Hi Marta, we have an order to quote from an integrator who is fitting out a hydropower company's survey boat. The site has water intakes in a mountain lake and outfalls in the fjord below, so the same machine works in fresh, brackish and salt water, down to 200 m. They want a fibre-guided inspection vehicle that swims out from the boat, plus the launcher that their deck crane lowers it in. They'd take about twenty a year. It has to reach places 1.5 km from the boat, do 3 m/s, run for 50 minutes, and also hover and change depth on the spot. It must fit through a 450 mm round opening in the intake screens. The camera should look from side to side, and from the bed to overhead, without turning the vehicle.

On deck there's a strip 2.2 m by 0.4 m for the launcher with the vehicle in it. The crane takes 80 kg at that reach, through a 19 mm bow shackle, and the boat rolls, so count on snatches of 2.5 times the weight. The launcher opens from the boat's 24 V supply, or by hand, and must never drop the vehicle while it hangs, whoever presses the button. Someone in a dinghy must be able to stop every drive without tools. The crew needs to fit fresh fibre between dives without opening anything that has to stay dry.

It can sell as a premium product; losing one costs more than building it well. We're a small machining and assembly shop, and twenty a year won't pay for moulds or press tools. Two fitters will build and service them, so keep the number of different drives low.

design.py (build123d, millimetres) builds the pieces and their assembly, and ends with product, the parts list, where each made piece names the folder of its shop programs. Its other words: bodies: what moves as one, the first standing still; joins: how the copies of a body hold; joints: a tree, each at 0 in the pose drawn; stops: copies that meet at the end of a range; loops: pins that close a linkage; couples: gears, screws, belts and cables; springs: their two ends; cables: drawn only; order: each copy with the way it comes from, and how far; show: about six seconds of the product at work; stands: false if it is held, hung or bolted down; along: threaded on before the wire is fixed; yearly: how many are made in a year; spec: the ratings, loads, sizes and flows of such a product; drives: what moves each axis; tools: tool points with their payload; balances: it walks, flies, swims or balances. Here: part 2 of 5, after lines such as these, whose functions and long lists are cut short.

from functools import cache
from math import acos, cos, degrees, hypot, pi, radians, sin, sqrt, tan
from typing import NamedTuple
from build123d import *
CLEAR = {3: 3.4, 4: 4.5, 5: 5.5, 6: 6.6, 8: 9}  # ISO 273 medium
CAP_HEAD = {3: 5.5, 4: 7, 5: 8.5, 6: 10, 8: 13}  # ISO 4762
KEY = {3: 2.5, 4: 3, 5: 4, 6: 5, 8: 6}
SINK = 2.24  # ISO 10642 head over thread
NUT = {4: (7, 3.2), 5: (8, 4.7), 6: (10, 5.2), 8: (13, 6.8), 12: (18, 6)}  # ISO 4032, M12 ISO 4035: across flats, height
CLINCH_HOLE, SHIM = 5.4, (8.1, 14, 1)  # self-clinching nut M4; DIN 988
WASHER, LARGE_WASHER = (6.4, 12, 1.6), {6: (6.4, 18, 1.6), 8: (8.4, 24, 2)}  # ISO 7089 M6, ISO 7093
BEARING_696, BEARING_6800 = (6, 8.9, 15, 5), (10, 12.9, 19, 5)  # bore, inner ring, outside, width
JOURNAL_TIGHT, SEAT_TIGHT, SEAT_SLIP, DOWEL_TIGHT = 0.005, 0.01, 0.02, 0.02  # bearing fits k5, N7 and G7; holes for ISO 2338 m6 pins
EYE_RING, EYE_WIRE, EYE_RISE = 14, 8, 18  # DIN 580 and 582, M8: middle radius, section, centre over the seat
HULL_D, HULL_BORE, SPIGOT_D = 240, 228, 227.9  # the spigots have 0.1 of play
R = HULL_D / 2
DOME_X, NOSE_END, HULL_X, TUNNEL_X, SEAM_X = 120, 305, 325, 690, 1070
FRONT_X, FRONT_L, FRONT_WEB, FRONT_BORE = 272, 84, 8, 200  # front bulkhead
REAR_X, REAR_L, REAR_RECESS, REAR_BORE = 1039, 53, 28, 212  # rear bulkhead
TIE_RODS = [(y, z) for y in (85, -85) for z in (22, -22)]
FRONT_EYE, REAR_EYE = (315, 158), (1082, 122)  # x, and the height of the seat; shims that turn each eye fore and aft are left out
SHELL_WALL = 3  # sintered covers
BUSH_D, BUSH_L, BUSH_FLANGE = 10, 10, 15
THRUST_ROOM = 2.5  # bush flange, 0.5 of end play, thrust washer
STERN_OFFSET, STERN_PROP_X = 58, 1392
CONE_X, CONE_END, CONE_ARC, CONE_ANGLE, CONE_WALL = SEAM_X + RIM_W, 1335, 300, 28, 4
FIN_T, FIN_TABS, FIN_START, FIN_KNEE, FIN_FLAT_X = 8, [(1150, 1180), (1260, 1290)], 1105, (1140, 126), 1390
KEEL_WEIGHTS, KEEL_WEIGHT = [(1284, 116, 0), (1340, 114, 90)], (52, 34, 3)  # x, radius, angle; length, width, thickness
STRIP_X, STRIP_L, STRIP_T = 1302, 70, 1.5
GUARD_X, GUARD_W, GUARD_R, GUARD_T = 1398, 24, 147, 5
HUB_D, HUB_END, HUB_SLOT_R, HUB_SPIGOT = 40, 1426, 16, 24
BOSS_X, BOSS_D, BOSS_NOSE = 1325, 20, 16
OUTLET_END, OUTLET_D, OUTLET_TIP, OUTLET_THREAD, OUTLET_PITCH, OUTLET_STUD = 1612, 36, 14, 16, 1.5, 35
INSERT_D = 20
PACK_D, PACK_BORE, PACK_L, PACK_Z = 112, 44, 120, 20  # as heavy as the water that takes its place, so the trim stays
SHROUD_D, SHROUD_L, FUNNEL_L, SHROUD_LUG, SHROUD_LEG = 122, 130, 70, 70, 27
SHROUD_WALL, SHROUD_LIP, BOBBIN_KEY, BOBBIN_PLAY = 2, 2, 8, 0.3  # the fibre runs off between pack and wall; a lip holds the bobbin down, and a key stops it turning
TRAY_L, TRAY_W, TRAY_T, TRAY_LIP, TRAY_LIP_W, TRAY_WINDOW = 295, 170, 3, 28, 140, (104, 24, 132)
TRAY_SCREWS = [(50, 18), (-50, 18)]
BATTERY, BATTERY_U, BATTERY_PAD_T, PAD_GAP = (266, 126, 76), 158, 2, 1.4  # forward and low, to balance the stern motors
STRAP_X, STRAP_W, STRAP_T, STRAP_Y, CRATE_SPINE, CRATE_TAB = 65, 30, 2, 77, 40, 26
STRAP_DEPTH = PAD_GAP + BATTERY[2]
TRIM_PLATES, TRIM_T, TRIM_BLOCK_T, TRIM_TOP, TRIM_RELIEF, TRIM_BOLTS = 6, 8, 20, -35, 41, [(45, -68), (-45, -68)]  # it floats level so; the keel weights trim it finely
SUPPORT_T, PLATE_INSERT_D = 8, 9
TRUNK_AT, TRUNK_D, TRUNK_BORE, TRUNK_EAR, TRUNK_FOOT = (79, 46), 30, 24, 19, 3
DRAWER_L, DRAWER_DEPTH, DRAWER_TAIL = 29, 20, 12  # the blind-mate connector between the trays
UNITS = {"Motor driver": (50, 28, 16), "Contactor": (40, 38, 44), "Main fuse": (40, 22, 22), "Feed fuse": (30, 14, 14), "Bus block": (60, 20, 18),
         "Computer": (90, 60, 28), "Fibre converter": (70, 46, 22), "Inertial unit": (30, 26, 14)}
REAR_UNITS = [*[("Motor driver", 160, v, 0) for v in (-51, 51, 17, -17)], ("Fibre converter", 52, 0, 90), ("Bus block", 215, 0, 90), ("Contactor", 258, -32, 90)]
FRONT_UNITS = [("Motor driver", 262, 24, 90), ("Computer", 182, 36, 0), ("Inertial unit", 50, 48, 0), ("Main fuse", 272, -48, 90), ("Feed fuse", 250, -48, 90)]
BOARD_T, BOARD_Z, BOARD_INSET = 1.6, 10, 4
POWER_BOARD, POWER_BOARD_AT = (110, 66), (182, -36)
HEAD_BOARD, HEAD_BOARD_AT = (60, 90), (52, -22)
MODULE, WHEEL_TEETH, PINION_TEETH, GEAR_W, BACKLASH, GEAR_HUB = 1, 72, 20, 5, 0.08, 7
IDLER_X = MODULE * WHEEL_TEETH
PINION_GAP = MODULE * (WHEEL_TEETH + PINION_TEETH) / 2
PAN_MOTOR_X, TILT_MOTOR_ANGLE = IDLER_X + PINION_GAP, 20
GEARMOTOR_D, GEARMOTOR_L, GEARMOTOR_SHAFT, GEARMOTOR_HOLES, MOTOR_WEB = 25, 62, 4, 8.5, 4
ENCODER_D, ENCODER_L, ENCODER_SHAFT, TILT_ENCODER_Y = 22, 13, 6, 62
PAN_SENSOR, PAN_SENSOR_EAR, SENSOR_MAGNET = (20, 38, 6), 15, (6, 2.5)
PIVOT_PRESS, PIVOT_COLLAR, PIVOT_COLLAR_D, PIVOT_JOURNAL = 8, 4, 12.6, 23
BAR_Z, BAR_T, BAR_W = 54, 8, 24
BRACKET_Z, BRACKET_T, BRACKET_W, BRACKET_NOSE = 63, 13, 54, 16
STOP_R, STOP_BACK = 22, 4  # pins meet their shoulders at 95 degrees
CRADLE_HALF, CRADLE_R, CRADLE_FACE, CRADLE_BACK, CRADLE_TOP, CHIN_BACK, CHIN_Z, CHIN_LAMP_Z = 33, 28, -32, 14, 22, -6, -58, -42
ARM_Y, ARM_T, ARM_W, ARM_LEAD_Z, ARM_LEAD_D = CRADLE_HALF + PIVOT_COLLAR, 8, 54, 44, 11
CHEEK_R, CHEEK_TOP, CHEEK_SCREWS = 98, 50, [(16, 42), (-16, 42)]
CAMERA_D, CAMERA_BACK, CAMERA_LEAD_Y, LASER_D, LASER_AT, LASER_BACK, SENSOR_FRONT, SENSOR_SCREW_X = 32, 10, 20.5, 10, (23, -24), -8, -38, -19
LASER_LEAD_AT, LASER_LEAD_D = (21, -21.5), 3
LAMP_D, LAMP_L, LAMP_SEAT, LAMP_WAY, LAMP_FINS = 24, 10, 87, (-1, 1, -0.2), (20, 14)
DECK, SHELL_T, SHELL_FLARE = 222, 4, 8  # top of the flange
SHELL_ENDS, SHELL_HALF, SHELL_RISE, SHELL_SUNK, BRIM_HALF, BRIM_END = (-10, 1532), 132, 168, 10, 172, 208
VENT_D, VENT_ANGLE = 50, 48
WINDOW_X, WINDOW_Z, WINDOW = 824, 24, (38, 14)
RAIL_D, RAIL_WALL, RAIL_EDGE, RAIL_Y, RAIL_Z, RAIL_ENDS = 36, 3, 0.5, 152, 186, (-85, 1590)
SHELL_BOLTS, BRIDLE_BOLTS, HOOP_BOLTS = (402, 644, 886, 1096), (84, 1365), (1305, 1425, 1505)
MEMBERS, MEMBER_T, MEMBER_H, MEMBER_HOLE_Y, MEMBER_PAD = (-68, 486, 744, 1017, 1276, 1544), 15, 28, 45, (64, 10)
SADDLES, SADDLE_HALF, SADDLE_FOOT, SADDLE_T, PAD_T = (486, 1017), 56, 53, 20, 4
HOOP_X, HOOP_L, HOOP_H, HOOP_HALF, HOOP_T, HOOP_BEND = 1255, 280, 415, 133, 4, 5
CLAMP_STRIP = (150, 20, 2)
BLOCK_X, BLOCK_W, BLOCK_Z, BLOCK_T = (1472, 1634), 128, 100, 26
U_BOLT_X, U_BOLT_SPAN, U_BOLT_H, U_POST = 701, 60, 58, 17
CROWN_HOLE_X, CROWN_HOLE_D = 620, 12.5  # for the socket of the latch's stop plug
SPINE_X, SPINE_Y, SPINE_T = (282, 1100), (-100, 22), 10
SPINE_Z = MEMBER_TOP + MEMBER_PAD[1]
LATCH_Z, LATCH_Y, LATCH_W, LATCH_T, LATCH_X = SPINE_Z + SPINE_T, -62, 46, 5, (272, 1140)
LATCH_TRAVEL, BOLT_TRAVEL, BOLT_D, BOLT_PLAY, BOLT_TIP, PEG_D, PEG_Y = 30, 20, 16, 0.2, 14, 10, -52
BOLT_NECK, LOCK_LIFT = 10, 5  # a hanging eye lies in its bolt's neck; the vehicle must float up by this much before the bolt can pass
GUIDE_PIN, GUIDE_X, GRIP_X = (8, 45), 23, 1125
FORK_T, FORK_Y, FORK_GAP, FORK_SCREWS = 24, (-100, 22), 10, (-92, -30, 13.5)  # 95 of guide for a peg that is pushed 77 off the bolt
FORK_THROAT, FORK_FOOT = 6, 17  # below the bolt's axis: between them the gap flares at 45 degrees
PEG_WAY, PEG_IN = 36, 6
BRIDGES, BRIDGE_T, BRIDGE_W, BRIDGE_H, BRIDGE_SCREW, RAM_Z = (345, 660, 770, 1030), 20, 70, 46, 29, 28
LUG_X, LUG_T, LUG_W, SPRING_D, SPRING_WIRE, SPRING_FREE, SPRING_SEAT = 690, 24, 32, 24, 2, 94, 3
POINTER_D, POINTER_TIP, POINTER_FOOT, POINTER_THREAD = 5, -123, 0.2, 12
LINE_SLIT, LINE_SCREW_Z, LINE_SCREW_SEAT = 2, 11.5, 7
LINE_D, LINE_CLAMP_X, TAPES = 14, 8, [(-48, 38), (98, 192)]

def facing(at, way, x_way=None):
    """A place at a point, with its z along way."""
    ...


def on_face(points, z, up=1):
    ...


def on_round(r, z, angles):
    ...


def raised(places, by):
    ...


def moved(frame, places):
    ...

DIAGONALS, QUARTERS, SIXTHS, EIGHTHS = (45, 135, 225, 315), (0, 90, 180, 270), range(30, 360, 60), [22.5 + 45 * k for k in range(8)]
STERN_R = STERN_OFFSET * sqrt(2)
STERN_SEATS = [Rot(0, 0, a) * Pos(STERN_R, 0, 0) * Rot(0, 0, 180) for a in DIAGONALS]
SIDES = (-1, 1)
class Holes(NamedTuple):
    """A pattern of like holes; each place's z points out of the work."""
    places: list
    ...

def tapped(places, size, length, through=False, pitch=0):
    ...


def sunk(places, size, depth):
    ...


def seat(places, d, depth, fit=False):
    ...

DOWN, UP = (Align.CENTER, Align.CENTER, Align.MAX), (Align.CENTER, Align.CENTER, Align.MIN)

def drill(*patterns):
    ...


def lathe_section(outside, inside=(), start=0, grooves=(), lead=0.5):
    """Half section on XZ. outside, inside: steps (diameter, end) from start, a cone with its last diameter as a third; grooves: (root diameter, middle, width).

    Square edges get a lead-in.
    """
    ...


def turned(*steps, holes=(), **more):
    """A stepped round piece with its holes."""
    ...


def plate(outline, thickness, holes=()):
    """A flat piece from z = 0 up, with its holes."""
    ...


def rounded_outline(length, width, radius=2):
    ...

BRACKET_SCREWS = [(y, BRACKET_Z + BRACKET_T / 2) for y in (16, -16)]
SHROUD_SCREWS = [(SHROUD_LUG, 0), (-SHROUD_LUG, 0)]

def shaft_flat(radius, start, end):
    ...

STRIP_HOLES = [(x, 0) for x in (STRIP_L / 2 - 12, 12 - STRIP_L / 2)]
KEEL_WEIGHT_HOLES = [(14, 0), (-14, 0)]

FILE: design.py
@cache
def make_fin_strip():
    return plate(rounded_outline(STRIP_L, FIN_T), STRIP_T, [Holes(on_face(STRIP_HOLES, STRIP_T), 3.2, STRIP_T)])


@cache
def make_keel_weight():
    return plate(rounded_outline(*KEEL_WEIGHT[:2], 4), KEEL_WEIGHT[2], [Holes(on_face(KEEL_WEIGHT_HOLES, KEEL_WEIGHT[2]), CLEAR[4], KEEL_WEIGHT[2])])


@cache
def make_guard_ring():
    with BuildPart() as ring:
        revolve(lathe_section([(2 * (GUARD_R + GUARD_T), GUARD_W)], [(2 * GUARD_R + 0.1, GUARD_W)], lead=1), Axis.Z)
        with Locations(*on_round(GUARD_R + 1, GUARD_W / 2, QUARTERS)):  # forks that straddle the fins
            Box(GUARD_W - 4, FIN_T + 6, 10, align=DOWN)
        with Locations(*on_round(GUARD_R, GUARD_W / 2, QUARTERS)):
            Box(GUARD_W, FIN_T + 0.4, 10, align=DOWN, mode=Mode.SUBTRACT)
        drill(Holes(on_round(GUARD_R + GUARD_T, GUARD_W / 2, QUARTERS), 3.2, GUARD_T + 1))
    return ring.part


HUB_L, BOSS_END = HUB_END - CONE_END, STERN_PROP_X - CONE_END - THRUST_ROOM
INSERT_SEAT = [seat(on_face([(0, 0)], HUB_L), INSERT_D + 0.3, OUTLET_STUD), seat(on_face([(0, 0)], HUB_L), OUTLET_THREAD + 1, OUTLET_STUD + 2)]
HUB_HOLES = [Holes(moved(Pos(0, 0, BOSS_END), STERN_SEATS), BUSH_D, BOSS_END + CONE_END - BOSS_X, fit=True)]


@cache
def make_stern_hub():
    nose = BOSS_X - CONE_END
    with BuildPart() as hub:
        revolve(lathe_section([(HUB_SPIGOT, 0), (HUB_D, HUB_L)], [(10, HUB_L)], -12, lead=1), Axis.Z)
        for place in on_round(HUB_D / 2 - 4, BOSS_END - 24, DIAGONALS):
            with BuildSketch(place):
                Ellipse(19, 4)
            extrude(amount=STERN_R - HUB_D / 2)
        with Locations(*moved(Pos(0, 0, nose), STERN_SEATS)):
            Cone(BOSS_NOSE / 2, BOSS_D / 2, 14, align=UP)
        with Locations(*moved(Pos(0, 0, nose + 14), STERN_SEATS)):
            Cylinder(BOSS_D / 2, BOSS_END - nose - 14, align=UP)
        with Locations(*on_round(HUB_SLOT_R - 0.05, 0, QUARTERS)):
            Box(GUARD_X + GUARD_W - CONE_END + 0.3, FIN_T + 0.3, HUB_D, align=(Align.MIN, Align.CENTER, Align.MIN), mode=Mode.SUBTRACT)
        drill(*INSERT_SEAT, *HUB_HOLES)
    return hub.part


@cache
def make_hub_insert():
    """The outlet tube is unscrewed to thread each new fibre, which a thread in sintered nylon wouldn't outlast"""
    return turned([(INSERT_D, 0)], [(OUTLET_THREAD, 0)], -OUTLET_STUD)


OUTLET_L, OUTLET_BORES, OUTLET_STEP = OUTLET_END - HUB_END, (11, 8), 95


@cache
def make_outlet_tube():
    with BuildPart() as tube:
        revolve(lathe_section([(OUTLET_THREAD, 0), (OUTLET_D, 24)], start=-OUTLET_STUD, grooves=[(13.8, -1.5, 3)], lead=0), Axis.Z)
        with Locations((0, 0, 24)):
            Cone(OUTLET_D / 2, OUTLET_TIP / 2, OUTLET_L - 24, align=UP)
        drill(Holes(on_face([(0, 0)], -OUTLET_STUD, -1), OUTLET_BORES[0], OUTLET_STUD + OUTLET_STEP), Holes(on_face([(0, 0)], OUTLET_L), OUTLET_BORES[1], OUTLET_L, sink=OUTLET_BORES[1] + 0.6))
    return tube.part


BOBBIN_T, FIBRE_START = 4, 62
SHROUD_BORE = SHROUD_D - 2 * SHROUD_WALL
KEY_PLACE = Pos(SHROUD_BORE / 2, 0, PACK_Z)


@cache
def make_fibre_bobbin():
    """Its foot stands over the fibre's connector, and lifts the pack clear of the thrusters."""
    flange, end = PACK_Z + BOBBIN_T, PACK_Z + BOBBIN_T + PACK_L + 3
    outside = [(PACK_BORE, PACK_Z), (SHROUD_BORE - 2 * BOBBIN_PLAY, flange), (PACK_BORE - 0.1, end)]
    with BuildPart() as bobbin:
        revolve(lathe_section(outside, [(PACK_BORE - 6, end)]), Axis.Z)
        with Locations(KEY_PLACE):
            Box(2 * (SHROUD_LIP + BOBBIN_PLAY), BOBBIN_KEY + 2 * BOBBIN_PLAY, BOBBIN_T, align=UP, mode=Mode.SUBTRACT)
        drill(Holes(on_round(PACK_BORE / 2, FIBRE_START, [270]), 5, 5))
    return bobbin.part


@cache
def make_fibre_shroud():
    r, bore, step, knee = SHROUD_D / 2, SHROUD_BORE / 2, PACK_Z + BOBBIN_T + 0.4, PACK_Z + SHROUD_L
    lip = [(bore, step + 2 * SHROUD_LIP), (bore - SHROUD_LIP, step + SHROUD_LIP), (bore - SHROUD_LIP, step), (bore, step)]
    with BuildPart() as shroud:
        with BuildSketch():
            SlotCenterToCenter(2 * SHROUD_LUG, 14)
            Circle(r - 1, mode=Mode.SUBTRACT)
        extrude(amount=SHROUD_LEG)
        with BuildSketch(Plane.XZ):
            Polygon((bore, PACK_Z), (r, PACK_Z), (r, knee), (9, knee + FUNNEL_L), (5, knee + FUNNEL_L), (bore, knee - 1), *lip, align=None)
        revolve(axis=Axis.Z)
        with Locations(KEY_PLACE):
            Box(2 * SHROUD_LIP, BOBBIN_KEY, step - PACK_Z, align=UP)
        drill(Holes(on_face(SHROUD_SCREWS, SHROUD_LEG), CLEAR[4], SHROUD_LEG), Holes(on_round(r, PACK_Z + 24, QUARTERS), 8, SHROUD_WALL + 1))
    return shroud.part


# ---------------------------------------------------------------- trays
def unit_place(u, v, angle):
    return Pos(u, v, TRAY_T) * Rot(0, 0, angle)


def ear_holes(name):
    return [(way * (UNITS[name][0] / 2 + 5), 0) for way in SIDES]


def unit_screws(units):
    return [unit_place(*at) * hole for name, *at in units for hole in on_face(ear_holes(name), 0)]


def board_holes(size):
    return [(a * (size[0] / 2 - BOARD_INSET), b * (size[1] / 2 - BOARD_INSET)) for a in SIDES for b in SIDES]


STANDOFFS = [(u + x, v + y) for size, (u, v) in ((POWER_BOARD, POWER_BOARD_AT), (HEAD_BOARD, HEAD_BOARD_AT)) for x, y in board_holes(size)]
CRATE_SCREWS = [(a * STRAP_X, b * STRAP_Y) for a in SIDES for b in SIDES]
STRAP_SCREWS = [(BATTERY_U + x, y) for x, y in CRATE_SCREWS]
LIP_SCREWS = [facing((TRAY_T, y, z), (1, 0, 0)) for y, z in TRAY_SCREWS]
SUPPORT_SCREWS = [facing((TRAY_L, y, z), (1, 0, 0)) for y, z in TRAY_SCREWS]
SUPPORT_NUTS = [facing((TRAY_L - TRAY_T, y, z), (-1, 0, 0)) for y, z in TRAY_SCREWS]
FRONT_TRAY_NUTS = [*SUPPORT_NUTS, *LIP_SCREWS, *on_face(STRAP_SCREWS, TRAY_T)]


def tray_holes(units, nuts):
    """nuts: where self-clinching nuts stand."""
    return [tapped(unit_screws(units), 3, TRAY_T, True), Holes([nut * Pos(0, 0, -TRAY_T) * Rot(180, 0, 0) for nut in nuts], CLINCH_HOLE, TRAY_T, fit=True)]


FRONT_TRAY_HOLES = [*tray_holes(FRONT_UNITS, FRONT_TRAY_NUTS), Holes(on_face(STANDOFFS, TRAY_T), 4.2, TRAY_T, fit=True)]
REAR_TRAY_HOLES = tray_holes(REAR_UNITS, SUPPORT_NUTS)
TRAY_SIDE = TRAY_L - 24


def tray(holes, windows=()):
    t = TRAY_T
    with BuildPart() as piece:
        with BuildSketch(Plane.XZ):
            with Locations((TRAY_L / 2, TRAY_L / 2)):
                RectangleRounded(TRAY_L, TRAY_L, 2 * t)
                RectangleRounded(TRAY_L - 2 * t, TRAY_L - 2 * t, t, mode=Mode.SUBTRACT)
            Rectangle(TRAY_L, TRAY_LIP, align=Align.MIN, mode=Mode.INTERSECT)
        extrude(amount=TRAY_LIP_W / 2, both=True)
        with BuildSketch():
            with Locations((TRAY_L / 2, 0)):
                RectangleRounded(TRAY_SIDE, TRAY_W, 4)
        extrude(amount=t)
        for u, length, width in windows:
            extrude(rounded_outline(length, width, 6).moved(Pos(u, 0)), t, mode=Mode.SUBTRACT)
        drill(*holes)
    return piece.part


@cache
def make_front_tray():
    return tray(FRONT_TRAY_HOLES)


@cache
def make_rear_tray():
    return tray([Holes(LIP_SCREWS, CLEAR[4], TRAY_T), *REAR_TRAY_HOLES], [TRAY_WINDOW])


CRATE_HALF = (BATTERY[0] / 2 + 0.3, BATTERY[1] / 2 + 0.3)


def bent_strip(plane, *corners):
    with BuildSketch(plane) as section:
        with BuildLine() as middle:
            FilletPolyline(*corners, radius=1.5 * STRAP_T)
        trace(middle.line, STRAP_T)
    return section.sketch


@cache
def make_battery_crate():
    """Two straps draw the pack up against its pad; a spine with two tabs holds it lengthwise."""
    t, floor = STRAP_T, -STRAP_DEPTH - STRAP_T / 2
    end, wall = (half + t / 2 for half in CRATE_HALF)
    with BuildPart() as crate:
        extrude(bent_strip(Plane.XZ, (-end, floor + CRATE_TAB), (-end, floor), (end, floor), (end, floor + CRATE_TAB)), CRATE_SPINE / 2, both=True)
        for x in (-STRAP_X, STRAP_X):
            extrude(bent_strip(Plane.YZ.offset(x), (-TRAY_W / 2, -t / 2), (-wall, -t / 2), (-wall, floor), (wall, floor), (wall, -t / 2), (TRAY_W / 2, -t / 2)), STRAP_W / 2, both=True)
        drill(Holes(on_face(CRATE_SCREWS, 0), CLEAR[4], t))
    return crate.part


TRIM_HOLES = [tapped(on_face(TRIM_BOLTS, TRIM_BLOCK_T), 8, TRIM_BLOCK_T, True)]


def trim_outline(bore):
    with BuildSketch() as outline:
        Circle(bore / 2 - 2)
        with Locations((0, TRIM_TOP)):
            Rectangle(bore, bore, align=(Align.CENTER, Align.MAX), mode=Mode.INTERSECT)
        Circle(TRIM_RELIEF, mode=Mode.SUBTRACT)  # the head swings past
        fillet(vertices().group_by(Axis.Y)[-1], 3)
    return outline.sketch


@cache
def make_trim_plate():
    return plate(trim_outline(HULL_BORE), TRIM_T, [Holes(on_face(TRIM_BOLTS, TRIM_T), CLEAR[8], TRIM_T)])


@cache
def make_trim_block():
    return plate(trim_outline(FRONT_BORE), TRIM_BLOCK_T, TRIM_HOLES)


@cache
def make_battery_pad():
    return plate(rounded_outline(BATTERY[0] - 10, BATTERY[1] - 10, 5), BATTERY_PAD_T)


TRUNK_SEATS = [Pos(side * TRUNK_AT[0], TRUNK_AT[1], SUPPORT_T) * Rot(0, 0, -side * 45) for side in SIDES]
TRUNK_EARS = [(way * TRUNK_EAR, 0) for way in SIDES]
SUPPORT_HOLES = [Holes(on_face(TIE_RODS, SUPPORT_T), 10, SUPPORT_T), Holes(TRUNK_SEATS, TRUNK_BORE, SUPPORT_T), Holes(on_face(TRAY_SCREWS, SUPPORT_T), CLEAR[4], SUPPORT_T),
                 Holes([place * ear for place in TRUNK_SEATS for ear in on_face(TRUNK_EARS, 0)], 2.3, SUPPORT_T), Holes(on_face(TRIM_BOLTS, SUPPORT_T), PLATE_INSERT_D, SUPPORT_T)]


@cache
def make_support_ring():
    with BuildSketch() as windows:
        Circle(HULL_BORE / 2 - 12)
        with Locations((0, 34)):
            Rectangle(HULL_D, HULL_D, align=(Align.CENTER, Align.MIN), mode=Mode.INTERSECT)
        with Locations(*[(side * TRUNK_AT[0], TRUNK_AT[1]) for side in SIDES]):
            Circle(TRUNK_EAR + 5, mode=Mode.SUBTRACT)
        fillet(vertices().filter_by(lambda v: abs(v.X) > 1), 4)
        with Locations((0, -13)):
            RectangleRounded(130, 22, 6)
        with Locations((0, -68)):
            RectangleRounded(62, 62, 6)
        with Locations((0, HULL_BORE / 2)):  # passes the transponder's stem
            Rectangle(32, 40)
        with Locations((0, -HULL_BORE / 2)):  # lets the bilge through
            Circle(5)
    with BuildSketch() as outline:
        Circle(HULL_BORE / 2 - 0.4)
        add(windows.sketch, mode=Mode.SUBTRACT)
    return plate(outline.sketch, SUPPORT_T, SUPPORT_HOLES)


RING_XS = FRONT_X + FRONT_WEB + TRAY_L + SUPPORT_T, REAR_X + REAR_RECESS - TRAY_L - SUPPORT_T  # their faces toward the tunnel
TRUNK_L = RING_XS[1] - RING_XS[0] - DRAWER_L - 4


def eared(length):
    """A round shell on a foot with two ears."""
    with BuildSketch() as foot:
        SlotCenterToCenter(2 * TRUNK_EAR, 9)
    extrude(foot.sketch, TRUNK_FOOT)
    Cylinder(TRUNK_D / 2, length, align=UP)
    drill(Holes(on_face(TRUNK_EARS, TRUNK_FOOT), 3.2, TRUNK_FOOT))


@cache
def make_cable_trunk():
    """Carries the rear tray's leads past the tunnel, and holds their plug out for the front tray's socket."""
    with BuildPart() as trunk:
        eared(TRUNK_L)
        drill(Holes(on_face([(0, 0)], TRUNK_L), TRUNK_BORE, TRUNK_L, sink=TRUNK_BORE + 1))
    return trunk.part


def board(size):
    return plate(rounded_outline(*size), BOARD_T, [Holes(on_face(board_holes(size), BOARD_T), 3.2, BOARD_T)])


@cache
def make_power_board():
    return board(POWER_BOARD)


@cache
def make_head_board():
    return board(HEAD_BOARD)


# ---------------------------------------------------------------- head
def gear_outline(teeth):
    """Involute teeth of 20 degrees, the first on +x."""
    pitch_r = MODULE * teeth / 2
    base, root, tip = pitch_r * cos(radians(20)), pitch_r - 1.25 * MODULE, pitch_r + MODULE

    def flank(r, turn, way):
        involute = lambda radius: tan(acos(min(base / radius, 1))) - acos(min(base / radius, 1))
        half = (pi * MODULE / 2 - BACKLASH) / (2 * pitch_r) + involute(pitch_r) - involute(r)
        return r * cos(turn + way * half), r * sin(turn + way * half)
    with BuildSketch() as outline:
        with BuildLine():
            for k in range(teeth):
                turn = 2 * pi * k / teeth
                ThreePointArc(*[flank(r, turn, -1) for r in (root, pitch_r, tip)])
                Line(flank(tip, turn, -1), flank(tip, turn, 1))
                ThreePointArc(*[flank(r, turn, 1) for r in (tip, pitch_r, root)])
                Line(flank(root, turn, 1), flank(root, turn + 2 * pi / teeth, -1))
        make_face()
    return outline.sketch


WHEEL_HUB, PINION_HUB, GEAR_SCREW_Z = 20, 14, GEAR_W + GEAR_HUB / 2


def gear_screw(hub, bore):
    return [tapped(on_round(hub / 2, GEAR_SCREW_Z, [0]), 3, (hub - bore) / 2 + 0.8, True)]


def gear_blank(teeth, hub, bore):
    """The boss under a wheel bears on a bearing's inner ring."""
    boss = [(PIVOT_COLLAR_D, 0)] * (teeth == WHEEL_TEETH)
    return lathe_section([*boss, (MODULE * (teeth + 2), GEAR_W), (hub, GEAR_W + GEAR_HUB)], [(bore + 0.02, GEAR_W + GEAR_HUB)], -len(boss), lead=0)


def gear(teeth, hub, bore):
    with BuildPart() as piece:
        revolve(gear_blank(teeth, hub, bore), Axis.Z)
        extrude(gear_outline(teeth), GEAR_W + GEAR_HUB, both=True, mode=Mode.INTERSECT)
        drill(*gear_screw(hub, bore))
    return piece.part


WHEEL, PINION = (WHEEL_TEETH, WHEEL_HUB, BEARING_6800[0]), (PINION_TEETH, PINION_HUB, GEARMOTOR_SHAFT)


@cache
def make_head_wheel():
    return gear(*WHEEL)


@cache
def make_pan_idler():
    return gear(*WHEEL)


@cache
def make_head_pinion():
    return gear(*PINION)


PIVOT_D, PIVOT_END = BEARING_6800[0], PIVOT_COLLAR + PIVOT_JOURNAL
PIVOT_FLAT = PIVOT_END - 9


@cache
def make_head_pivot():
    with BuildPart() as pivot:
        revolve(lathe_section([(PIVOT_D + 0.03, 0), (PIVOT_COLLAR_D, PIVOT_COLLAR), (PIVOT_D + JOURNAL_TIGHT, PIVOT_END)], [(ENCODER_SHAFT + 0.04, PIVOT_END)], -PIVOT_PRESS, lead=0.3), Axis.Z)
        shaft_flat(PIVOT_D / 2, PIVOT_FLAT, PIVOT_END)
    return pivot.part


IDLER_HEAD_Z = PIVOT_COLLAR - 2.5


@cache
def make_idler_shaft():
    """It runs in two bearings, as the pan pivot does; its head holds the magnet that the pan sensor reads."""
    outside = [(PIVOT_COLLAR_D, PIVOT_COLLAR), (PIVOT_D + JOURNAL_TIGHT, PIVOT_END)]
    with BuildPart() as shaft:
        revolve(lathe_section(outside, start=IDLER_HEAD_Z, lead=0.3), Axis.Z)
        drill(seat(on_face([(0, 0)], IDLER_HEAD_Z, -1), SENSOR_MAGNET[0] + 0.1, SENSOR_MAGNET[1]))
        shaft_flat(PIVOT_D / 2, PIVOT_FLAT, PIVOT_END)
    return shaft.part


def motor_seat(place, thickness):
    """Pocket from below the place, shaft hole, and two countersunk screws from above."""
    screws = moved(place, on_face([(0, way * GEARMOTOR_HOLES) for way in SIDES], 0))
    return [seat([place * Pos(0, 0, -thickness) * Rot(180, 0, 0)], GEARMOTOR_D + 1, thickness - MOTOR_WEB), Holes([place], 7.1, MOTOR_WEB), sunk(screws, 3, MOTOR_WEB)]


BRACKET_L = FRONT_X - DOME_X
PAN_MOTOR_SEAT = motor_seat(Pos(PAN_MOTOR_X, 0, BRACKET_T), BRACKET_T)
BRACKET_BORES, PAN_SENSOR_EARS = on_face([(0, 0), (IDLER_X, 0)], BRACKET_T), [(0, way * PAN_SENSOR_EAR) for way in SIDES]
BRACKET_HOLES = [Holes(BRACKET_BORES, 16, BRACKET_T), seat(BRACKET_BORES, BEARING_6800[2] - SEAT_TIGHT, 2 * BEARING_6800[3], True),
                 tapped(moved(Pos(IDLER_X, 0), on_face(PAN_SENSOR_EARS, 0, -1)), 3, 7), *PAN_MOTOR_SEAT]
BRACKET_EDGE_HOLES = [tapped([facing((BRACKET_L, y, BRACKET_T / 2), (1, 0, 0)) for y, _ in BRACKET_SCREWS], 5, 13)]


@cache
def make_head_bracket():
    with BuildSketch() as outline:
        Circle(BRACKET_NOSE)
        Rectangle(2 * STOP_BACK, 2 * BRACKET_NOSE, align=(Align.MIN, Align.CENTER))
        with Locations((STOP_BACK, 0)):
            RectangleRounded(BRACKET_L - STOP_BACK, BRACKET_W, 1, align=(Align.MIN, Align.CENTER))
        fillet([v for v in vertices() if abs(v.X - STOP_BACK) < 0.01 and abs(v.Y) < BRACKET_NOSE + 1], 3.2)
    return plate(outline.sketch, BRACKET_T, BRACKET_HOLES + BRACKET_EDGE_HOLES)


ARM_SCREWS = [(x, BAR_Z + BAR_T / 2) for x in (7, -7)]
BAR_HOLES = [Holes(on_face([(0, 0)], BAR_T), PIVOT_D, BAR_T, fit=True), Holes(on_face([(-STOP_R, 0)], BAR_T), 4 - DOWEL_TIGHT, BAR_T, fit=True)]
BAR_END_HOLES = [tapped([facing((x, way * ARM_Y, BAR_T / 2), (0, way, 0)) for way in SIDES for x, _ in ARM_SCREWS], 4, 9)]


@cache
def make_yoke_bar():
    with BuildSketch() as outline:
        Rectangle(BAR_W, 2 * ARM_Y)
        with Locations((-STOP_R / 2, 0)):
            SlotCenterToCenter(STOP_R, 12)
        fillet([v for v in vertices() if abs(v.X + BAR_W / 2) < 0.01 and abs(v.Y) < 7], 5.5)
    return plate(outline.sketch, BAR_T, BAR_HOLES + BAR_END_HOLES)


# An arm lies on its inner face, y up the yoke and z outward, so that x is aft on the port arm and forward on the starboard arm.
TILT_MOTOR_AT = (-PINION_GAP * cos(radians(TILT_MOTOR_ANGLE)), PINION_GAP * sin(radians(TILT_MOTOR_ANGLE)))
TILT_MOTOR_SEAT = motor_seat(Pos(*TILT_MOTOR_AT, ARM_T), ARM_T)
ARM_HOLES = [Holes(on_face([(0, 0)], 0, -1), 16, ARM_T), seat(on_face([(0, 0)], 0, -1), BEARING_6800[2] - SEAT_TIGHT, BEARING_6800[3], True),
             Holes(on_face(ARM_SCREWS, 0, -1), CLEAR[4], ARM_T), Holes(on_face([(0, ARM_LEAD_Z)], 0, -1), ARM_LEAD_D, ARM_T, fit=True), tapped(on_face(CHEEK_SCREWS, 0, -1), 3, ARM_T, True)]


def arm_outline(reach):
    """reach: how far the arm runs on to -x, where the starboard one carries the motor."""
    top, eave = BAR_Z + BAR_T, CHEEK_TOP - 4
    with BuildSketch() as outline:
        Circle(BRACKET_NOSE)
        Rectangle(2 * BRACKET_NOSE, 2 * STOP_BACK, align=(Align.CENTER, Align.MIN))
        if reach:
            heel = [(-ARM_W / 2, eave), (-reach, TILT_MOTOR_AT[1] + 13), (-reach, TILT_MOTOR_AT[1] - 13), (5 - reach, -3), (-BRACKET_NOSE + 2, -3), (0, STOP_BACK)]
        else:
            heel = [(-ARM_W / 2, eave), (-ARM_W / 2, STOP_BACK)]
        Polygon((ARM_W / 2, STOP_BACK), (ARM_W / 2, eave), (BAR_W / 2 + 1, top), (-BAR_W / 2 - 1, top), *heel, align=None)
        fillet([v for v in vertices() if 1 < abs(v.Y) < STOP_BACK + 0.1 and abs(v.X) < BRACKET_NOSE + 1], 3.2)
    return outline.sketch


@cache
def make_port_arm():
    return plate(arm_outline(0), ARM_T, ARM_HOLES)


@cache
def make_drive_arm():
    return plate(arm_outline(PINION_GAP + 14), ARM_T, ARM_HOLES + TILT_MOTOR_SEAT)


LASERS, LASER_LEADS = ([(way * y, z) for way in SIDES] for y, z in (LASER_AT, LASER_LEAD_AT))
TILT_PIVOTS = [facing((0, way * CRADLE_HALF, 0), (0, way, 0), (1, 0, 0)) for way in SIDES]
TILT_STOP = facing((0, -CRADLE_HALF, -STOP_R), (0, -1, 0))
CAMERA_SCREW, CHIN_LAMP = facing((SENSOR_SCREW_X, 0, CRADLE_TOP), (0, 0, 1)), facing((CRADLE_FACE + LAMP_L, 0, CHIN_LAMP_Z), (-1, 0, 0))
LASER_SCREWS = [facing((SENSOR_SCREW_X, way * CRADLE_HALF, LASER_AT[1]), (0, way, 0)) for way in SIDES]


def on_cradle_face(points):
    return [facing((CRADLE_FACE, y, z), (-1, 0, 0)) for y, z in points]


def on_cradle_back(points):
    return [facing((CRADLE_BACK, y, z), (1, 0, 0)) for y, z in points]


# Each unit's lead leaves its back through a hole; the camera's goes on through a side hole into the starboard pivot.
CRADLE_SIDE_HOLES = [Holes(TILT_PIVOTS[1:], PIVOT_D, 2 * CRADLE_HALF, fit=True), Holes([TILT_STOP], 4 - DOWEL_TIGHT, 8, False, fit=True), tapped(LASER_SCREWS, 5, 6, True)]
CRADLE_FRONT_HOLES = [seat(on_cradle_face([(0, 0)]), CAMERA_D + 0.1, CAMERA_BACK - CRADLE_FACE), seat(on_cradle_face(LASERS), LASER_D + 0.1, LASER_BACK - CRADLE_FACE),
                      seat(on_cradle_face([(0, CHIN_LAMP_Z)]), LAMP_D + 0.1, LAMP_L), Holes([CHIN_LAMP], LAMP_FINS[0] + 0.6, -CRADLE_FACE - LAMP_L + 4)]
CRADLE_BACK_HOLES = [Holes(on_cradle_back([(0, 0)]), CAMERA_D - 8, CRADLE_BACK - CAMERA_BACK + 1), Holes(on_cradle_back([(CAMERA_LEAD_Y, 0)]), 7, CRADLE_BACK)]
CRADLE_JIG_HOLES = [Holes(on_cradle_back(LASER_LEADS), LASER_LEAD_D, CRADLE_BACK - LASER_BACK + 1), tapped([CAMERA_SCREW], 5, 6.5, True)]


def cradle_outline():
    with BuildSketch(Plane.XZ) as outline:
        Circle(CRADLE_R)
        with Locations((CRADLE_FACE, CHIN_Z)):
            RectangleRounded(CHIN_BACK - CRADLE_FACE, CRADLE_TOP - CHIN_Z, 2, align=Align.MIN)
        with Locations((0, CRADLE_TOP)):
            Rectangle(4 * CRADLE_R, CRADLE_R, align=(Align.CENTER, Align.MIN), mode=Mode.SUBTRACT)
        with Locations((CRADLE_BACK, 0)):
            Rectangle(CRADLE_R, 2 * CRADLE_R, align=(Align.MIN, Align.CENTER), mode=Mode.SUBTRACT)
        fillet(vertices().sort_by_distance((CHIN_BACK, -CRADLE_R))[0], 8.5)
    return outline.sketch


@cache
def make_sensor_cradle():
    with BuildPart() as cradle:
        extrude(cradle_outline(), CRADLE_HALF, both=True)
        drill(*CRADLE_FRONT_HOLES, *CRADLE_SIDE_HOLES, *CRADLE_BACK_HOLES, *CRADLE_JIG_HOLES)
    return cradle.part


CHEEK_Y, CHEEK_FLOOR = ARM_Y + ARM_T, 4


def lamp_place(side):
    way = Vector(LAMP_WAY[0], side * LAMP_WAY[1], LAMP_WAY[2]).normalized()
    return facing(way * LAMP_SEAT, way)


def cheek_screws(side):
    return [facing((x, side * (CHEEK_Y + CHEEK_FLOOR), z), (0, side, 0)) for x, z in CHEEK_SCREWS]

def cheek(side):
    """Half of the head's black ball, with a lamp; the port one holds the tilt encoder."""
    socket = facing((0, side * TILT_ENCODER_Y, 0), (0, side, 0))
    with BuildPart() as piece:
        Sphere(CHEEK_R)
        Sphere(CHEEK_R - SHELL_WALL, mode=Mode.SUBTRACT)
        with Locations(*raised(cheek_screws(side), -CHEEK_FLOOR)):
            Cylinder(5.5, CHEEK_R / 2, align=UP)
        with Locations(lamp_place(side) * Pos(0, 0, -SHELL_WALL)):
            Cylinder(LAMP_D / 2 + SHELL_WALL, 2 * LAMP_L, align=UP)
        if side < 0:
            with Locations(socket):
                Cylinder(ENCODER_D / 2 + SHELL_WALL, CHEEK_R - SHELL_WALL - TILT_ENCODER_Y + 1, align=UP)
                Cylinder(ENCODER_D / 2 + 0.1, CHEEK_R - 2 * SHELL_WALL - TILT_ENCODER_Y, align=UP, mode=Mode.SUBTRACT)
            drill(Holes(on_face([(0, side * (TILT_ENCODER_Y + ENCODER_L + 7))], ENCODER_D), 9, ENCODER_D))
        Sphere(CHEEK_R, mode=Mode.INTERSECT)
        split(bisect_by=Plane((0, side * CHEEK_Y, 0), z_dir=(0, side, 0)))
        split(bisect_by=Plane.XY.offset(CHEEK_TOP), keep=Keep.BOTTOM)
        drill(Holes(cheek_screws(side), CLEAR[3], CHEEK_FLOOR), seat(raised(cheek_screws(side), 50), 6.5, 50),
              seat(raised([lamp_place(side)], 2 * LAMP_L), LAMP_D + 0.2, 2 * LAMP_L), Holes([lamp_place(side)], LAMP_FINS[0] + 0.6, SHELL_WALL + 1))
    return piece.part


@cache
def make_port_cheek():
    return cheek(-1)


@cache
def make_starboard_cheek():
    return cheek(1)


# ---------------------------------------------------------------- launcher
def shell_body(inset):
    """The crown: half an ellipse along x, swung round at each end. z = 0 is the top of the flange."""
    front, back = SHELL_ENDS
    with BuildPart() as crown:
        with BuildSketch(Plane((front, 0, -SHELL_SUNK), x_dir=(0, 0, 1), z_dir=(1, 0, 0))) as section:
            Ellipse(SHELL_RISE - inset, SHELL_HALF - inset)
            Rectangle(SHELL_RISE, 2 * SHELL_HALF, align=(Align.MIN, Align.CENTER), mode=Mode.INTERSECT)
        extrude(amount=back - front)
        revolve(section.sketch, Axis((front, 0, -SHELL_SUNK), (0, -1, 0)), 90)
        revolve(section.sketch.moved(Pos(back - front, 0, 0)), Axis((back, 0, -SHELL_SUNK), (0, 1, 0)), 90)
    return crown.part


def brim_outline(margin=0):
    front, back = SHELL_ENDS
    with BuildSketch() as outline:
        with Locations(((front + back) / 2, 0)):
            SlotOverall(back - front + 2 * (BRIM_END + margin), 2 * (BRIM_HALF + margin))
    return outline.sketch


def on_rails(stations, z):
    return on_face([(x, way * RAIL_Y) for x in stations for way in SIDES], z)


def vent(x, angle):
    a = radians(angle)
    way = Vector(0, sin(a) / SHELL_HALF, cos(a) / SHELL_RISE).normalized()
    return facing(Vector(x, SHELL_HALF * sin(a), SHELL_RISE * cos(a) - SHELL_SUNK) + way, way, (1, 0, 0))


CROWN, FORM_BASE = SHELL_RISE - SHELL_SUNK, 20
WINDOW_PLACE = vent(WINDOW_X, -degrees(acos((WINDOW_Z + SHELL_SUNK) / SHELL_RISE)))
U_BOLT_UNDER = CROWN - SHELL_T - 0.75  # where a washer's rim meets the arch
U_BOLT_LEGS = [(U_BOLT_X + way * U_BOLT_SPAN / 2, 0) for way in SIDES]
SHELL_HOLES = [Holes([vent(x, a) for x in (FRONT_EYE[0], REAR_EYE[0]) for a in (-VENT_ANGLE, 0, VENT_ANGLE)], VENT_D, 12), Holes(on_face(U_BOLT_LEGS, CROWN), CLEAR[8], SHELL_T + 1),
               Holes(on_face([(CROWN_HOLE_X, 0)], CROWN), CROWN_HOLE_D, SHELL_T + 1)]
BRIM_HOLES = [Holes(on_rails(SHELL_BOLTS + HOOP_BOLTS, 0), CLEAR[6], SHELL_T), Holes(on_rails(BRIDLE_BOLTS, 0), CLEAR[8], SHELL_T)]


def shell_form(inset):
    """The crown flared into a slab: the shell's outside, or with an inset the form that it is drawn over."""
    with BuildPart() as form:
        add(shell_body(inset))
        split(bisect_by=Plane.XY.offset(-inset))
        extrude(brim_outline(inset).moved(Pos(0, 0, -inset)), -FORM_BASE)
        foot = faces().filter_by(Plane.XY).sort_by(Axis.Z)[-1].inner_wires()[0]
        fillet(foot.edges(), SHELL_FLARE + inset)
    return form.part


@cache
def make_launcher_shell():
    with BuildPart() as shell:
        add(shell_form(0))
        add(shell_form(SHELL_T), mode=Mode.SUBTRACT)
        with BuildSketch(WINDOW_PLACE):
            SlotOverall(*WINDOW)
        extrude(amount=-SHELL_T - 4, mode=Mode.SUBTRACT)
        drill(*SHELL_HOLES, *BRIM_HOLES)
    return shell.part


HOOP_HOLES = [Holes(on_rails([x - HOOP_X for x in HOOP_BOLTS], HOOP_T), CLEAR[6], HOOP_T), Holes(on_rails([BRIDLE_BOLTS[1] - HOOP_X], HOOP_T), CLEAR[8], HOOP_T)]


@cache
def make_stern_hoop():
    t = HOOP_T
    wall, spring, bend = HOOP_HALF + t / 2, HOOP_H - HOOP_HALF - t, HOOP_BEND + t / 2
    with BuildPart() as hoop:
        with BuildSketch(Plane.YZ):
            with BuildLine() as middle:
                for way in SIDES:
                    FilletPolyline((way * BRIM_HALF, t / 2), (way * wall, t / 2), (way * wall, spring), radius=bend)
                ThreePointArc((-wall, spring), (0, spring + wall), (wall, spring))
            trace(middle.line, t)
        extrude(amount=HOOP_L)
        drill(*HOOP_HOLES)
    return hoop.part


@cache
def make_clamp_strip():
    t = CLAMP_STRIP[2]
    return plate(rounded_outline(*CLAMP_STRIP[:2], 3), t, [Holes(on_face([(x - BRIDLE_BOLTS[1], 0) for x in HOOP_BOLTS[:2]], t), CLEAR[6], t), Holes(on_face([(0, 0)], t), CLEAR[8], t)])


RAIL_R = RAIL_D / 2
RAIL_SCREW_SEAT, RAIL_ACCESS = RAIL_R - RAIL_WALL, 14  # screw heads lie inside a rail; they go in through the opposite wall


def rail_holes(side):
    """The seats from outboard and from below, then the holes that the screws pass."""
    def along(stations, y, z):
        return [facing((x, y * RAIL_R, z * RAIL_R), (0, y, z)) for x in stations]
    wall, depth = RAIL_WALL + 1, RAIL_R + RAIL_SCREW_SEAT
    return [seat(along(MEMBERS, side, 0), RAIL_ACCESS, depth), seat(along(SHELL_BOLTS + BRIDLE_BOLTS, 0, -1), RAIL_ACCESS, depth),
            Holes(along(MEMBERS, -side, 0) + along(SHELL_BOLTS, 0, 1), CLEAR[6], wall), Holes(along(BRIDLE_BOLTS, 0, 1), CLEAR[8], wall),
            *[Holes(along([LINE_CLAMP_X], 0, 1), CLEAR[6], RAIL_D)] * (side < 0)]


def rail(side):
    """Its ends are chamfered; the edges of its access holes are broken by 0.25, which isn't drawn."""
    with BuildPart() as tube:
        with BuildSketch(Plane.YZ.offset(RAIL_ENDS[0])):
            Circle(RAIL_R)
            Circle(RAIL_R - RAIL_WALL, mode=Mode.SUBTRACT)
        extrude(amount=RAIL_ENDS[1] - RAIL_ENDS[0])
        chamfer(edges().filter_by(GeomType.CIRCLE).group_by(SortBy.RADIUS)[-1], RAIL_EDGE)
        drill(*rail_holes(side))
    return tube.part


@cache
def make_port_rail():
    return rail(-1)


@cache
def make_starboard_rail():
    return rail(1)


@cache
def make_rail_spacer():
    with BuildPart() as spacer:
        with Locations((0, 0, DECK - SHELL_T - RAIL_Z)):
            Cylinder(12, RAIL_R + 1, align=DOWN)
            Cylinder(CLEAR[8] / 2, RAIL_D, align=DOWN, mode=Mode.SUBTRACT)
        Cylinder(RAIL_R, RAIL_D, rotation=(0, 90, 0), mode=Mode.SUBTRACT)
    return spacer.part


# A cross member and a saddle lie flat: x to starboard, y up, z aft.
SPINE_SCREWS_Y = (-22, 10)
MEMBER_HOLES = [tapped([facing((way * (RAIL_Y - RAIL_R), 0, MEMBER_T / 2), (way, 0, 0)) for way in SIDES], 6, 15),
                Holes([facing((way * MEMBER_HOLE_Y, MEMBER_H / 2, MEMBER_T / 2), (0, 1, 0)) for way in SIDES], CLEAR[6], MEMBER_H),
                seat([facing((way * MEMBER_HOLE_Y, MEMBER_H / 2, MEMBER_T / 2), (0, 1, 0)) for way in SIDES], 11, 7),
                tapped([facing((y, SPINE_Z - RAIL_Z, MEMBER_T / 2), (0, 1, 0)) for y in SPINE_SCREWS_Y], 6, 12)]


@cache
def make_cross_member():
    with BuildSketch() as outline:
        Rectangle(2 * (RAIL_Y - 12.5), MEMBER_H)
        Rectangle(MEMBER_PAD[0], SPINE_Z - RAIL_Z, align=(Align.CENTER, Align.MIN))
        fillet(vertices().filter_by(lambda v: abs(v.Y - MEMBER_H / 2) < 0.01 and abs(v.X) < MEMBER_HOLE_Y), 6.5)
        with Locations((RAIL_Y, 0), (-RAIL_Y, 0)):
            Circle(RAIL_R, mode=Mode.SUBTRACT)
    return plate(outline.sketch, MEMBER_T, MEMBER_HOLES)


MEMBER_FOOT = RAIL_Z - MEMBER_H / 2
SADDLE_HOLES = [tapped([facing((way * MEMBER_HOLE_Y, MEMBER_FOOT, SADDLE_T / 2), (0, 1, 0)) for way in SIDES], 6, 21)]
PAD_ANGLE = 25  # the pads stop a swaying hull before its eyes bind in the forks


@cache
def make_saddle():
    flank = [(SADDLE_FOOT, R - PAD_T), (SADDLE_HALF, MEMBER_FOOT - MEMBER_H), (SADDLE_HALF, MEMBER_FOOT)]
    with BuildSketch() as outline:
        Polygon(*flank, *[(-y, z) for y, z in flank[::-1]], align=None)
        fillet(vertices().filter_by(lambda v: abs(v.X) > SADDLE_FOOT + 1), 4)
        with Locations((0, LOCK_LIFT)):
            Circle(R + PAD_T, mode=Mode.SUBTRACT)
    return plate(outline.sketch, SADDLE_T, SADDLE_HOLES)


@cache
def make_saddle_pad():
    """A strip of closed-cell foam. It fends the hanging hull, and lies on the floating one when the eyes are in line with the bolts."""
    with BuildPart() as pad:
        with BuildSketch(Plane.XZ.rotated((0, 0, 90 - PAD_ANGLE))):
            with Locations((R, 0)):
                Rectangle(PAD_T, SADDLE_T, align=Align.MIN)
        revolve(axis=Axis.Z, revolution_arc=2 * PAD_ANGLE)
    return pad.part


BLOCK_SCREWS = [(MEMBERS[-1] - BLOCK_X[0], way * MEMBER_HOLE_Y) for way in SIDES]
BLOCK_HOLES = [tapped(on_face(BLOCK_SCREWS, BLOCK_T), 6, BLOCK_T, True)]
HANGER_L = MEMBER_FOOT - BLOCK_Z - BLOCK_T


@cache
def make_stern_block():
    length = BLOCK_X[1] - BLOCK_X[0]
    with BuildSketch() as outline:
        Rectangle(length, BLOCK_W, align=(Align.MIN, Align.CENTER))
        fillet(vertices().group_by(Axis.X)[-1], BLOCK_W / 2 - 4)
        fillet(vertices().group_by(Axis.X)[0], 5)
    return plate(outline.sketch, BLOCK_T, BLOCK_HOLES)


@cache
def make_block_hanger():
    return turned([(20, HANGER_L)], [(CLEAR[6], HANGER_L)])


U_POST_L = DECK + U_BOLT_UNDER - LARGE_WASHER[8][2] - LATCH_Z
U_POST_HOLES = [tapped(on_face([(0, 0)], U_POST_L), 8, 16), tapped(on_face([(0, 0)], 0, -1), 6, 13)]


@cache
def make_u_bolt_post():
    """The lower nut of a leg of the U-bolt, which leads the line's pull past the shell into the spine"""
    return plate(hexagon(U_POST), U_POST_L, U_POST_HOLES)


LINE_Z = -RAIL_R - 20  # the line's axis, from the rail's
LINE_SCREW, LINE_NUT = (facing((-30, side * LINE_SCREW_SEAT, LINE_Z - LINE_SCREW_Z), (0, side, 0), (1, 0, 0)) for side in SIDES)


@cache
def make_line_clamp():
    """A slit collar that a screw draws onto the line."""
    with BuildPart() as clamp:
        with BuildSketch(Plane.YZ.offset(-12)):
            with Locations((0, LINE_Z)):
                Circle(LINE_D / 2 + 10)
        extrude(amount=-36)
        with Locations((-6, 0, -RAIL_R - 5)):
            Box(30, 20, 9, align=UP)
        Cylinder(RAIL_R, 3 * RAIL_D, rotation=(0, 90, 0), mode=Mode.SUBTRACT)
        with Locations((-16, 0, 0)):
            Cylinder(RAIL_R + 0.6, 3 * RAIL_D, rotation=(0, 90, 0), align=DOWN, mode=Mode.SUBTRACT)
        with Locations((-30, 0, LINE_Z)):
            Box(36, LINE_SLIT, RAIL_D, align=DOWN, mode=Mode.SUBTRACT)
        with BuildSketch(LINE_NUT):
            RegularPolygon(NUT[4][0] / 2 + 0.2, 6, major_radius=False)
        extrude(amount=10, mode=Mode.SUBTRACT)
        drill(Holes([facing((-12, 0, LINE_Z), (1, 0, 0))], LINE_D, 36), Holes(on_face([(0, 0)], 0), CLEAR[6], RAIL_D),
              Holes([LINE_SCREW], CLEAR[4], 2 * LINE_SCREW_SEAT), seat(raised([LINE_SCREW], 10), CAP_HEAD[4] + 0.6, 10))
    return clamp.part


# ---------------------------------------------------------------- latch: a cam bar draws two cross bolts out of the eyes
EYE_XS = (FRONT_EYE[0], REAR_EYE[0])
BOLT_ZS = [z + EYE_RISE + EYE_RING - EYE_WIRE / 2 - BOLT_NECK / 2 for _, z in (FRONT_EYE, REAR_EYE)]
SPINE_SCREWS = [(x, y) for x in MEMBERS[1:4] for y in SPINE_SCREWS_Y]
FORK_SCREW_POINTS = [(x, y) for x in EYE_XS for y in FORK_SCREWS]
BRIDGE_SCREWS = [(x, LATCH_Y + way * BRIDGE_SCREW) for x in BRIDGES for way in SIDES]
SLOT_W = PEG_D + 0.2
GUIDE_PINS = [(EYE_XS[0] + way * GUIDE_X, 0) for way in SIDES]  # they centre the front eye fore and aft
SPINE_HOLES = [Holes(on_face(SPINE_SCREWS + FORK_SCREW_POINTS + U_BOLT_LEGS, SPINE_T), CLEAR[6], SPINE_T), Holes(on_face(GUIDE_PINS, SPINE_T), GUIDE_PIN[0] - DOWEL_TIGHT, SPINE_T, fit=True),
               tapped(on_face(BRIDGE_SCREWS, SPINE_T), 5, SPINE_T, True)]


@cache
def make_latch_spine():
    with BuildSketch() as outline:
        with Locations((SPINE_X[0], SPINE_Y[0])):
            RectangleRounded(SPINE_X[1] - SPINE_X[0], SPINE_Y[1] - SPINE_Y[0], 6, align=Align.MIN)
        with Locations(*[(x, PEG_Y - BOLT_TRAVEL / 2) for x in EYE_XS]):
            SlotCenterToCenter(BOLT_TRAVEL - 0.1, SLOT_W, rotation=90, mode=Mode.SUBTRACT)
    return plate(outline.sketch, SPINE_T, SPINE_HOLES)


LUG_SCREWS = [(LUG_X - 4, LATCH_Y + way * 10) for way in SIDES]
POINTER_AT = (WINDOW_X - LATCH_TRAVEL / 2, LATCH_Y)
LATCH_HOLES = [tapped(on_face(LUG_SCREWS, LATCH_T), 4, LATCH_T, True), tapped(on_face([POINTER_AT], LATCH_T), POINTER_D, LATCH_T, True),
               tapped(on_face([(GRIP_X, LATCH_Y)], LATCH_T), 6, LATCH_T, True)]
CAM_WAY = Vector(-LATCH_TRAVEL, -BOLT_TRAVEL).normalized()


@cache
def make_latch_bar():
    with BuildSketch() as outline:
        with Locations((LATCH_X[0], LATCH_Y)):
            RectangleRounded(LATCH_X[1] - LATCH_X[0], LATCH_W, 4, align=(Align.MIN, Align.CENTER))
        for x in EYE_XS:
            SlotCenterPoint((x - LATCH_TRAVEL / 2, PEG_Y - BOLT_TRAVEL / 2), Vector(x, PEG_Y) - CAM_WAY, SLOT_W, mode=Mode.SUBTRACT)
    return plate(outline.sketch, LATCH_T, LATCH_HOLES)


# A fork, a bridge and the lug lie flat: x to starboard, y up from the face that they are screwed by, z aft.
def fork_holes(bolt_z):
    return [Holes([facing((FORK_Y[0], bolt_z - SPINE_Z, FORK_T / 2), (-1, 0, 0))], BOLT_D, FORK_Y[1] - FORK_Y[0], fit=True),
            tapped([facing((y, 0, FORK_T / 2), (0, 1, 0)) for y in FORK_SCREWS], 6, 12)]


def fork(bolt_z):
    """The flared gap leads the eye in from 11 to either side; the peg moves in its notch, between the bolt's two guides."""
    axis = bolt_z - SPINE_Z
    drop, crown, mouth = FORK_FOOT - axis, axis + EYE_RING + EYE_WIRE / 2 + 2, FORK_GAP / 2 + FORK_FOOT - FORK_THROAT
    with BuildSketch() as outline:
        with Locations((FORK_Y[0], -drop)):
            RectangleRounded(FORK_Y[1] - FORK_Y[0], drop, 2, align=Align.MIN)
        with Locations((0, crown)):
            RectangleRounded(FORK_GAP, 2 * drop, FORK_GAP / 2 - 0.5, align=(Align.CENTER, Align.MAX), mode=Mode.SUBTRACT)
        Polygon((-mouth, -drop), (mouth, -drop), (0, mouth - drop), align=None, mode=Mode.SUBTRACT)
        with Locations((PEG_Y - BOLT_TRAVEL / 2, axis - BOLT_D / 2 - 0.5)):
            RectangleRounded(PEG_WAY, 2 * drop, FORK_GAP / 2 - 0.5, align=(Align.CENTER, Align.MIN), mode=Mode.SUBTRACT)
    return plate(outline.sketch, FORK_T, fork_holes(bolt_z))


@cache
def make_front_fork():
    return fork(BOLT_ZS[0])


@cache
def make_rear_fork():
    return fork(BOLT_ZS[1])


BOLT_HOLES = [Holes(on_round(BOLT_D / 2, PEG_Y, [0]), PEG_D - DOWEL_TIGHT, BOLT_D, fit=True)]


@cache
def make_latch_bolt():
    return turned([(BOLT_D - BOLT_PLAY, BOLT_TIP)], start=FORK_Y[0], lead=3, grooves=[(BOLT_NECK, 0, FORK_GAP)], holes=BOLT_HOLES)


BRIDGE_FACE_HOLES = [seat(on_face([(0, RAM_Z)], 0, -1), SPRING_D + 1, SPRING_SEAT), tapped(on_face([(0, RAM_Z)], SPRING_SEAT, -1), 16, BRIDGE_T - SPRING_SEAT, True, 1.5)]
BRIDGE_EDGE_HOLES = [Holes([facing((way * BRIDGE_SCREW, BRIDGE_H, BRIDGE_T / 2), (0, 1, 0)) for way in SIDES], CLEAR[5], BRIDGE_H)]


BRIDGE_WAY = (LATCH_W + 1, LATCH_T + 0.3)


def bridge_outline():
    with BuildSketch() as outline:
        RectangleRounded(BRIDGE_W, BRIDGE_H, 1, align=(Align.CENTER, Align.MIN))
    return outline.sketch


@cache
def make_latch_bridge():
    """Guides the bar; one also carries the actuator and one seats the spring."""
    with BuildPart() as bridge:
        extrude(bridge_outline(), BRIDGE_T)
        Box(*BRIDGE_WAY, BRIDGE_T, align=(Align.CENTER, Align.MIN, Align.MIN), mode=Mode.SUBTRACT)
        drill(*BRIDGE_FACE_HOLES, *BRIDGE_EDGE_HOLES)
    return bridge.part


LUG_H, LUG_RAM = BRIDGE_H - LATCH_T, RAM_Z - LATCH_T
LUG_FACE_HOLES = [seat(on_face([(0, LUG_RAM)], LUG_T), SPRING_D + 1, SPRING_SEAT), tapped(on_face([(0, LUG_RAM)], LUG_T - SPRING_SEAT), 6, LUG_T - SPRING_SEAT, True)]
LUG_EDGE_HOLES = [Holes([facing((y - LATCH_Y, LUG_H, x - LUG_X + LUG_T / 2), (0, 1, 0)) for x, y in LUG_SCREWS], CLEAR[4], LUG_H)]


@cache
def make_latch_lug():
    with BuildSketch() as outline:
        RectangleRounded(LUG_W, LUG_H, 1, align=(Align.CENTER, Align.MIN))
    return plate(outline.sketch, LUG_T, LUG_FACE_HOLES + LUG_EDGE_HOLES)


SPRING_X = LUG_X + LUG_T / 2 - SPRING_SEAT
SPRING_L = BRIDGES[2] - BRIDGE_T / 2 + SPRING_SEAT - SPRING_X


@cache
def make_latch_spring():
    return turned([(SPRING_D, SPRING_L)], [(SPRING_D - 2 * SPRING_WIRE, SPRING_L)], lead=0)


POINTER_RISE, POINTER_REACH, POINTER_BEND = DECK + WINDOW_Z - LATCH_Z, LATCH_Y - POINTER_TIP, 10


@cache
def make_latch_pointer():
    with BuildPart() as pointer:
        with BuildLine():
            FilletPolyline((0, 0, POINTER_FOOT), (0, 0, POINTER_RISE), (0, -POINTER_REACH, POINTER_RISE), radius=POINTER_BEND)
        with BuildSketch(Plane.XY.offset(POINTER_FOOT)):
            Circle(POINTER_D / 2)
        sweep()
    return pointer.part


# ---------------------------------------------------------------- standard parts
def key_socket(across, top, depth):
    with BuildSketch(Plane.XY.offset(top)) as socket:
        RegularPolygon(across / 2, 6, major_radius=False)
    extrude(socket.sketch, -depth, mode=Mode.SUBTRACT)


@cache
def cap_screw(size, length):
    with BuildPart() as screw:
        revolve(lathe_section([(size, 0), (CAP_HEAD[size], size)], start=-length, lead=0), Axis.Z)
        key_socket(KEY[size], size, size / 2)
    return screw.part


@cache
def button_screw(size, length):
    """ISO 7380"""
    with BuildPart() as screw:
        Cylinder(size / 2, length, align=DOWN)
        Cylinder(0.95 * size, 0.55 * size, align=UP)
        fillet(edges().sort_by(Axis.Z)[-1], 0.45 * size)
        key_socket(0.6 * size, 0.55 * size, 0.3 * size)
    return screw.part


@cache
def tapping_screw(size, length):
    with BuildPart() as screw:
        with BuildSketch(Plane.XZ):
            Polygon((0, -length), (0.1 * size, -length), (size / 2, 0.8 * size - length), (size / 2, 0), (0.95 * size, 0), (0.95 * size, 0.48 * size), (0.62 * size, 0.83 * size), (0, 0.83 * size), align=None)
        revolve(axis=Axis.Z)
        key_socket(0.6 * size, 0.83 * size, 0.4 * size)
    return screw.part


@cache
def sunk_screw(size, length):
    with BuildPart() as screw:
        Cylinder(size / 2, length, align=DOWN)
        Cone(size / 2, SINK * size / 2, (SINK - 1) * size / 2, align=DOWN)
        key_socket(0.6 * size, 0, 0.4 * size)
    return screw.part


@cache
def set_screw(size, length):
    with BuildPart() as screw:
        revolve(lathe_section([(size, 0)], start=-length, lead=0.12 * size), Axis.Z)
        key_socket(size / 2, 0, 0.4 * length)
    return screw.part


def hexagon(across, z=0):
    with BuildSketch(Plane.XY.offset(z)) as outline:
        RegularPolygon(across / 2, 6, major_radius=False)
    return outline.sketch


@cache
def nut(size, collar=0):
    """collar: the height of a nylon insert."""
    across, height = NUT[size]
    with BuildPart() as piece:
        extrude(hexagon(across), height)
        if collar:
            Cylinder(0.46 * across, height + collar, align=UP)
        Cylinder(size / 2, height + collar, align=UP, mode=Mode.SUBTRACT)
    return piece.part


@cache
def clinch_nut():
    return turned([(CLINCH_HOLE, 0), (7.9, 2)], [(4, 2)], -0.9, lead=0)


@cache
def dome_nut():
    """DIN 1587, M6"""
    with BuildPart() as piece:
        Cylinder(4.75, 12, align=UP)
        fillet(edges().sort_by(Axis.Z)[-1], 4.5)
        extrude(hexagon(10), 4.8)
        Cylinder(3, 8, align=UP, mode=Mode.SUBTRACT)
    return piece.part


@cache
def sleeve(bore, d, length, start=0, lead=0):
    """Washers, pins, rods, magnets and other plain rounds."""
    return turned([(d, start + length)], [(bore, start + length)], start, lead=lead)


def inner_ring(bearing):
    return sleeve(bearing[0], bearing[1], bearing[3])


def outer_ring(bearing):
    return sleeve(bearing[1] + 0.1, bearing[2], bearing[3], lead=0.3)


@cache
def o_ring(bore, cord):
    with BuildPart() as ring:
        Torus((bore + cord) / 2, cord / 2)
    return ring.part


@cache
def eye(shank):
    """DIN 580 eye bolt with its shank, or DIN 582 eye nut without; the ring lies on XZ."""
    with BuildPart() as piece:
        with Locations((0, 0, EYE_RISE)):
            Torus(EYE_RING, EYE_WIRE / 2, rotation=(90, 0, 0))
        with Locations((0, 0, 0)):
            Cone(10, 8, 7, align=UP)
        if shank:
            Cylinder(4, shank, align=DOWN)
        else:
            Cylinder(4, 9, align=UP, mode=Mode.SUBTRACT)
    return piece.part
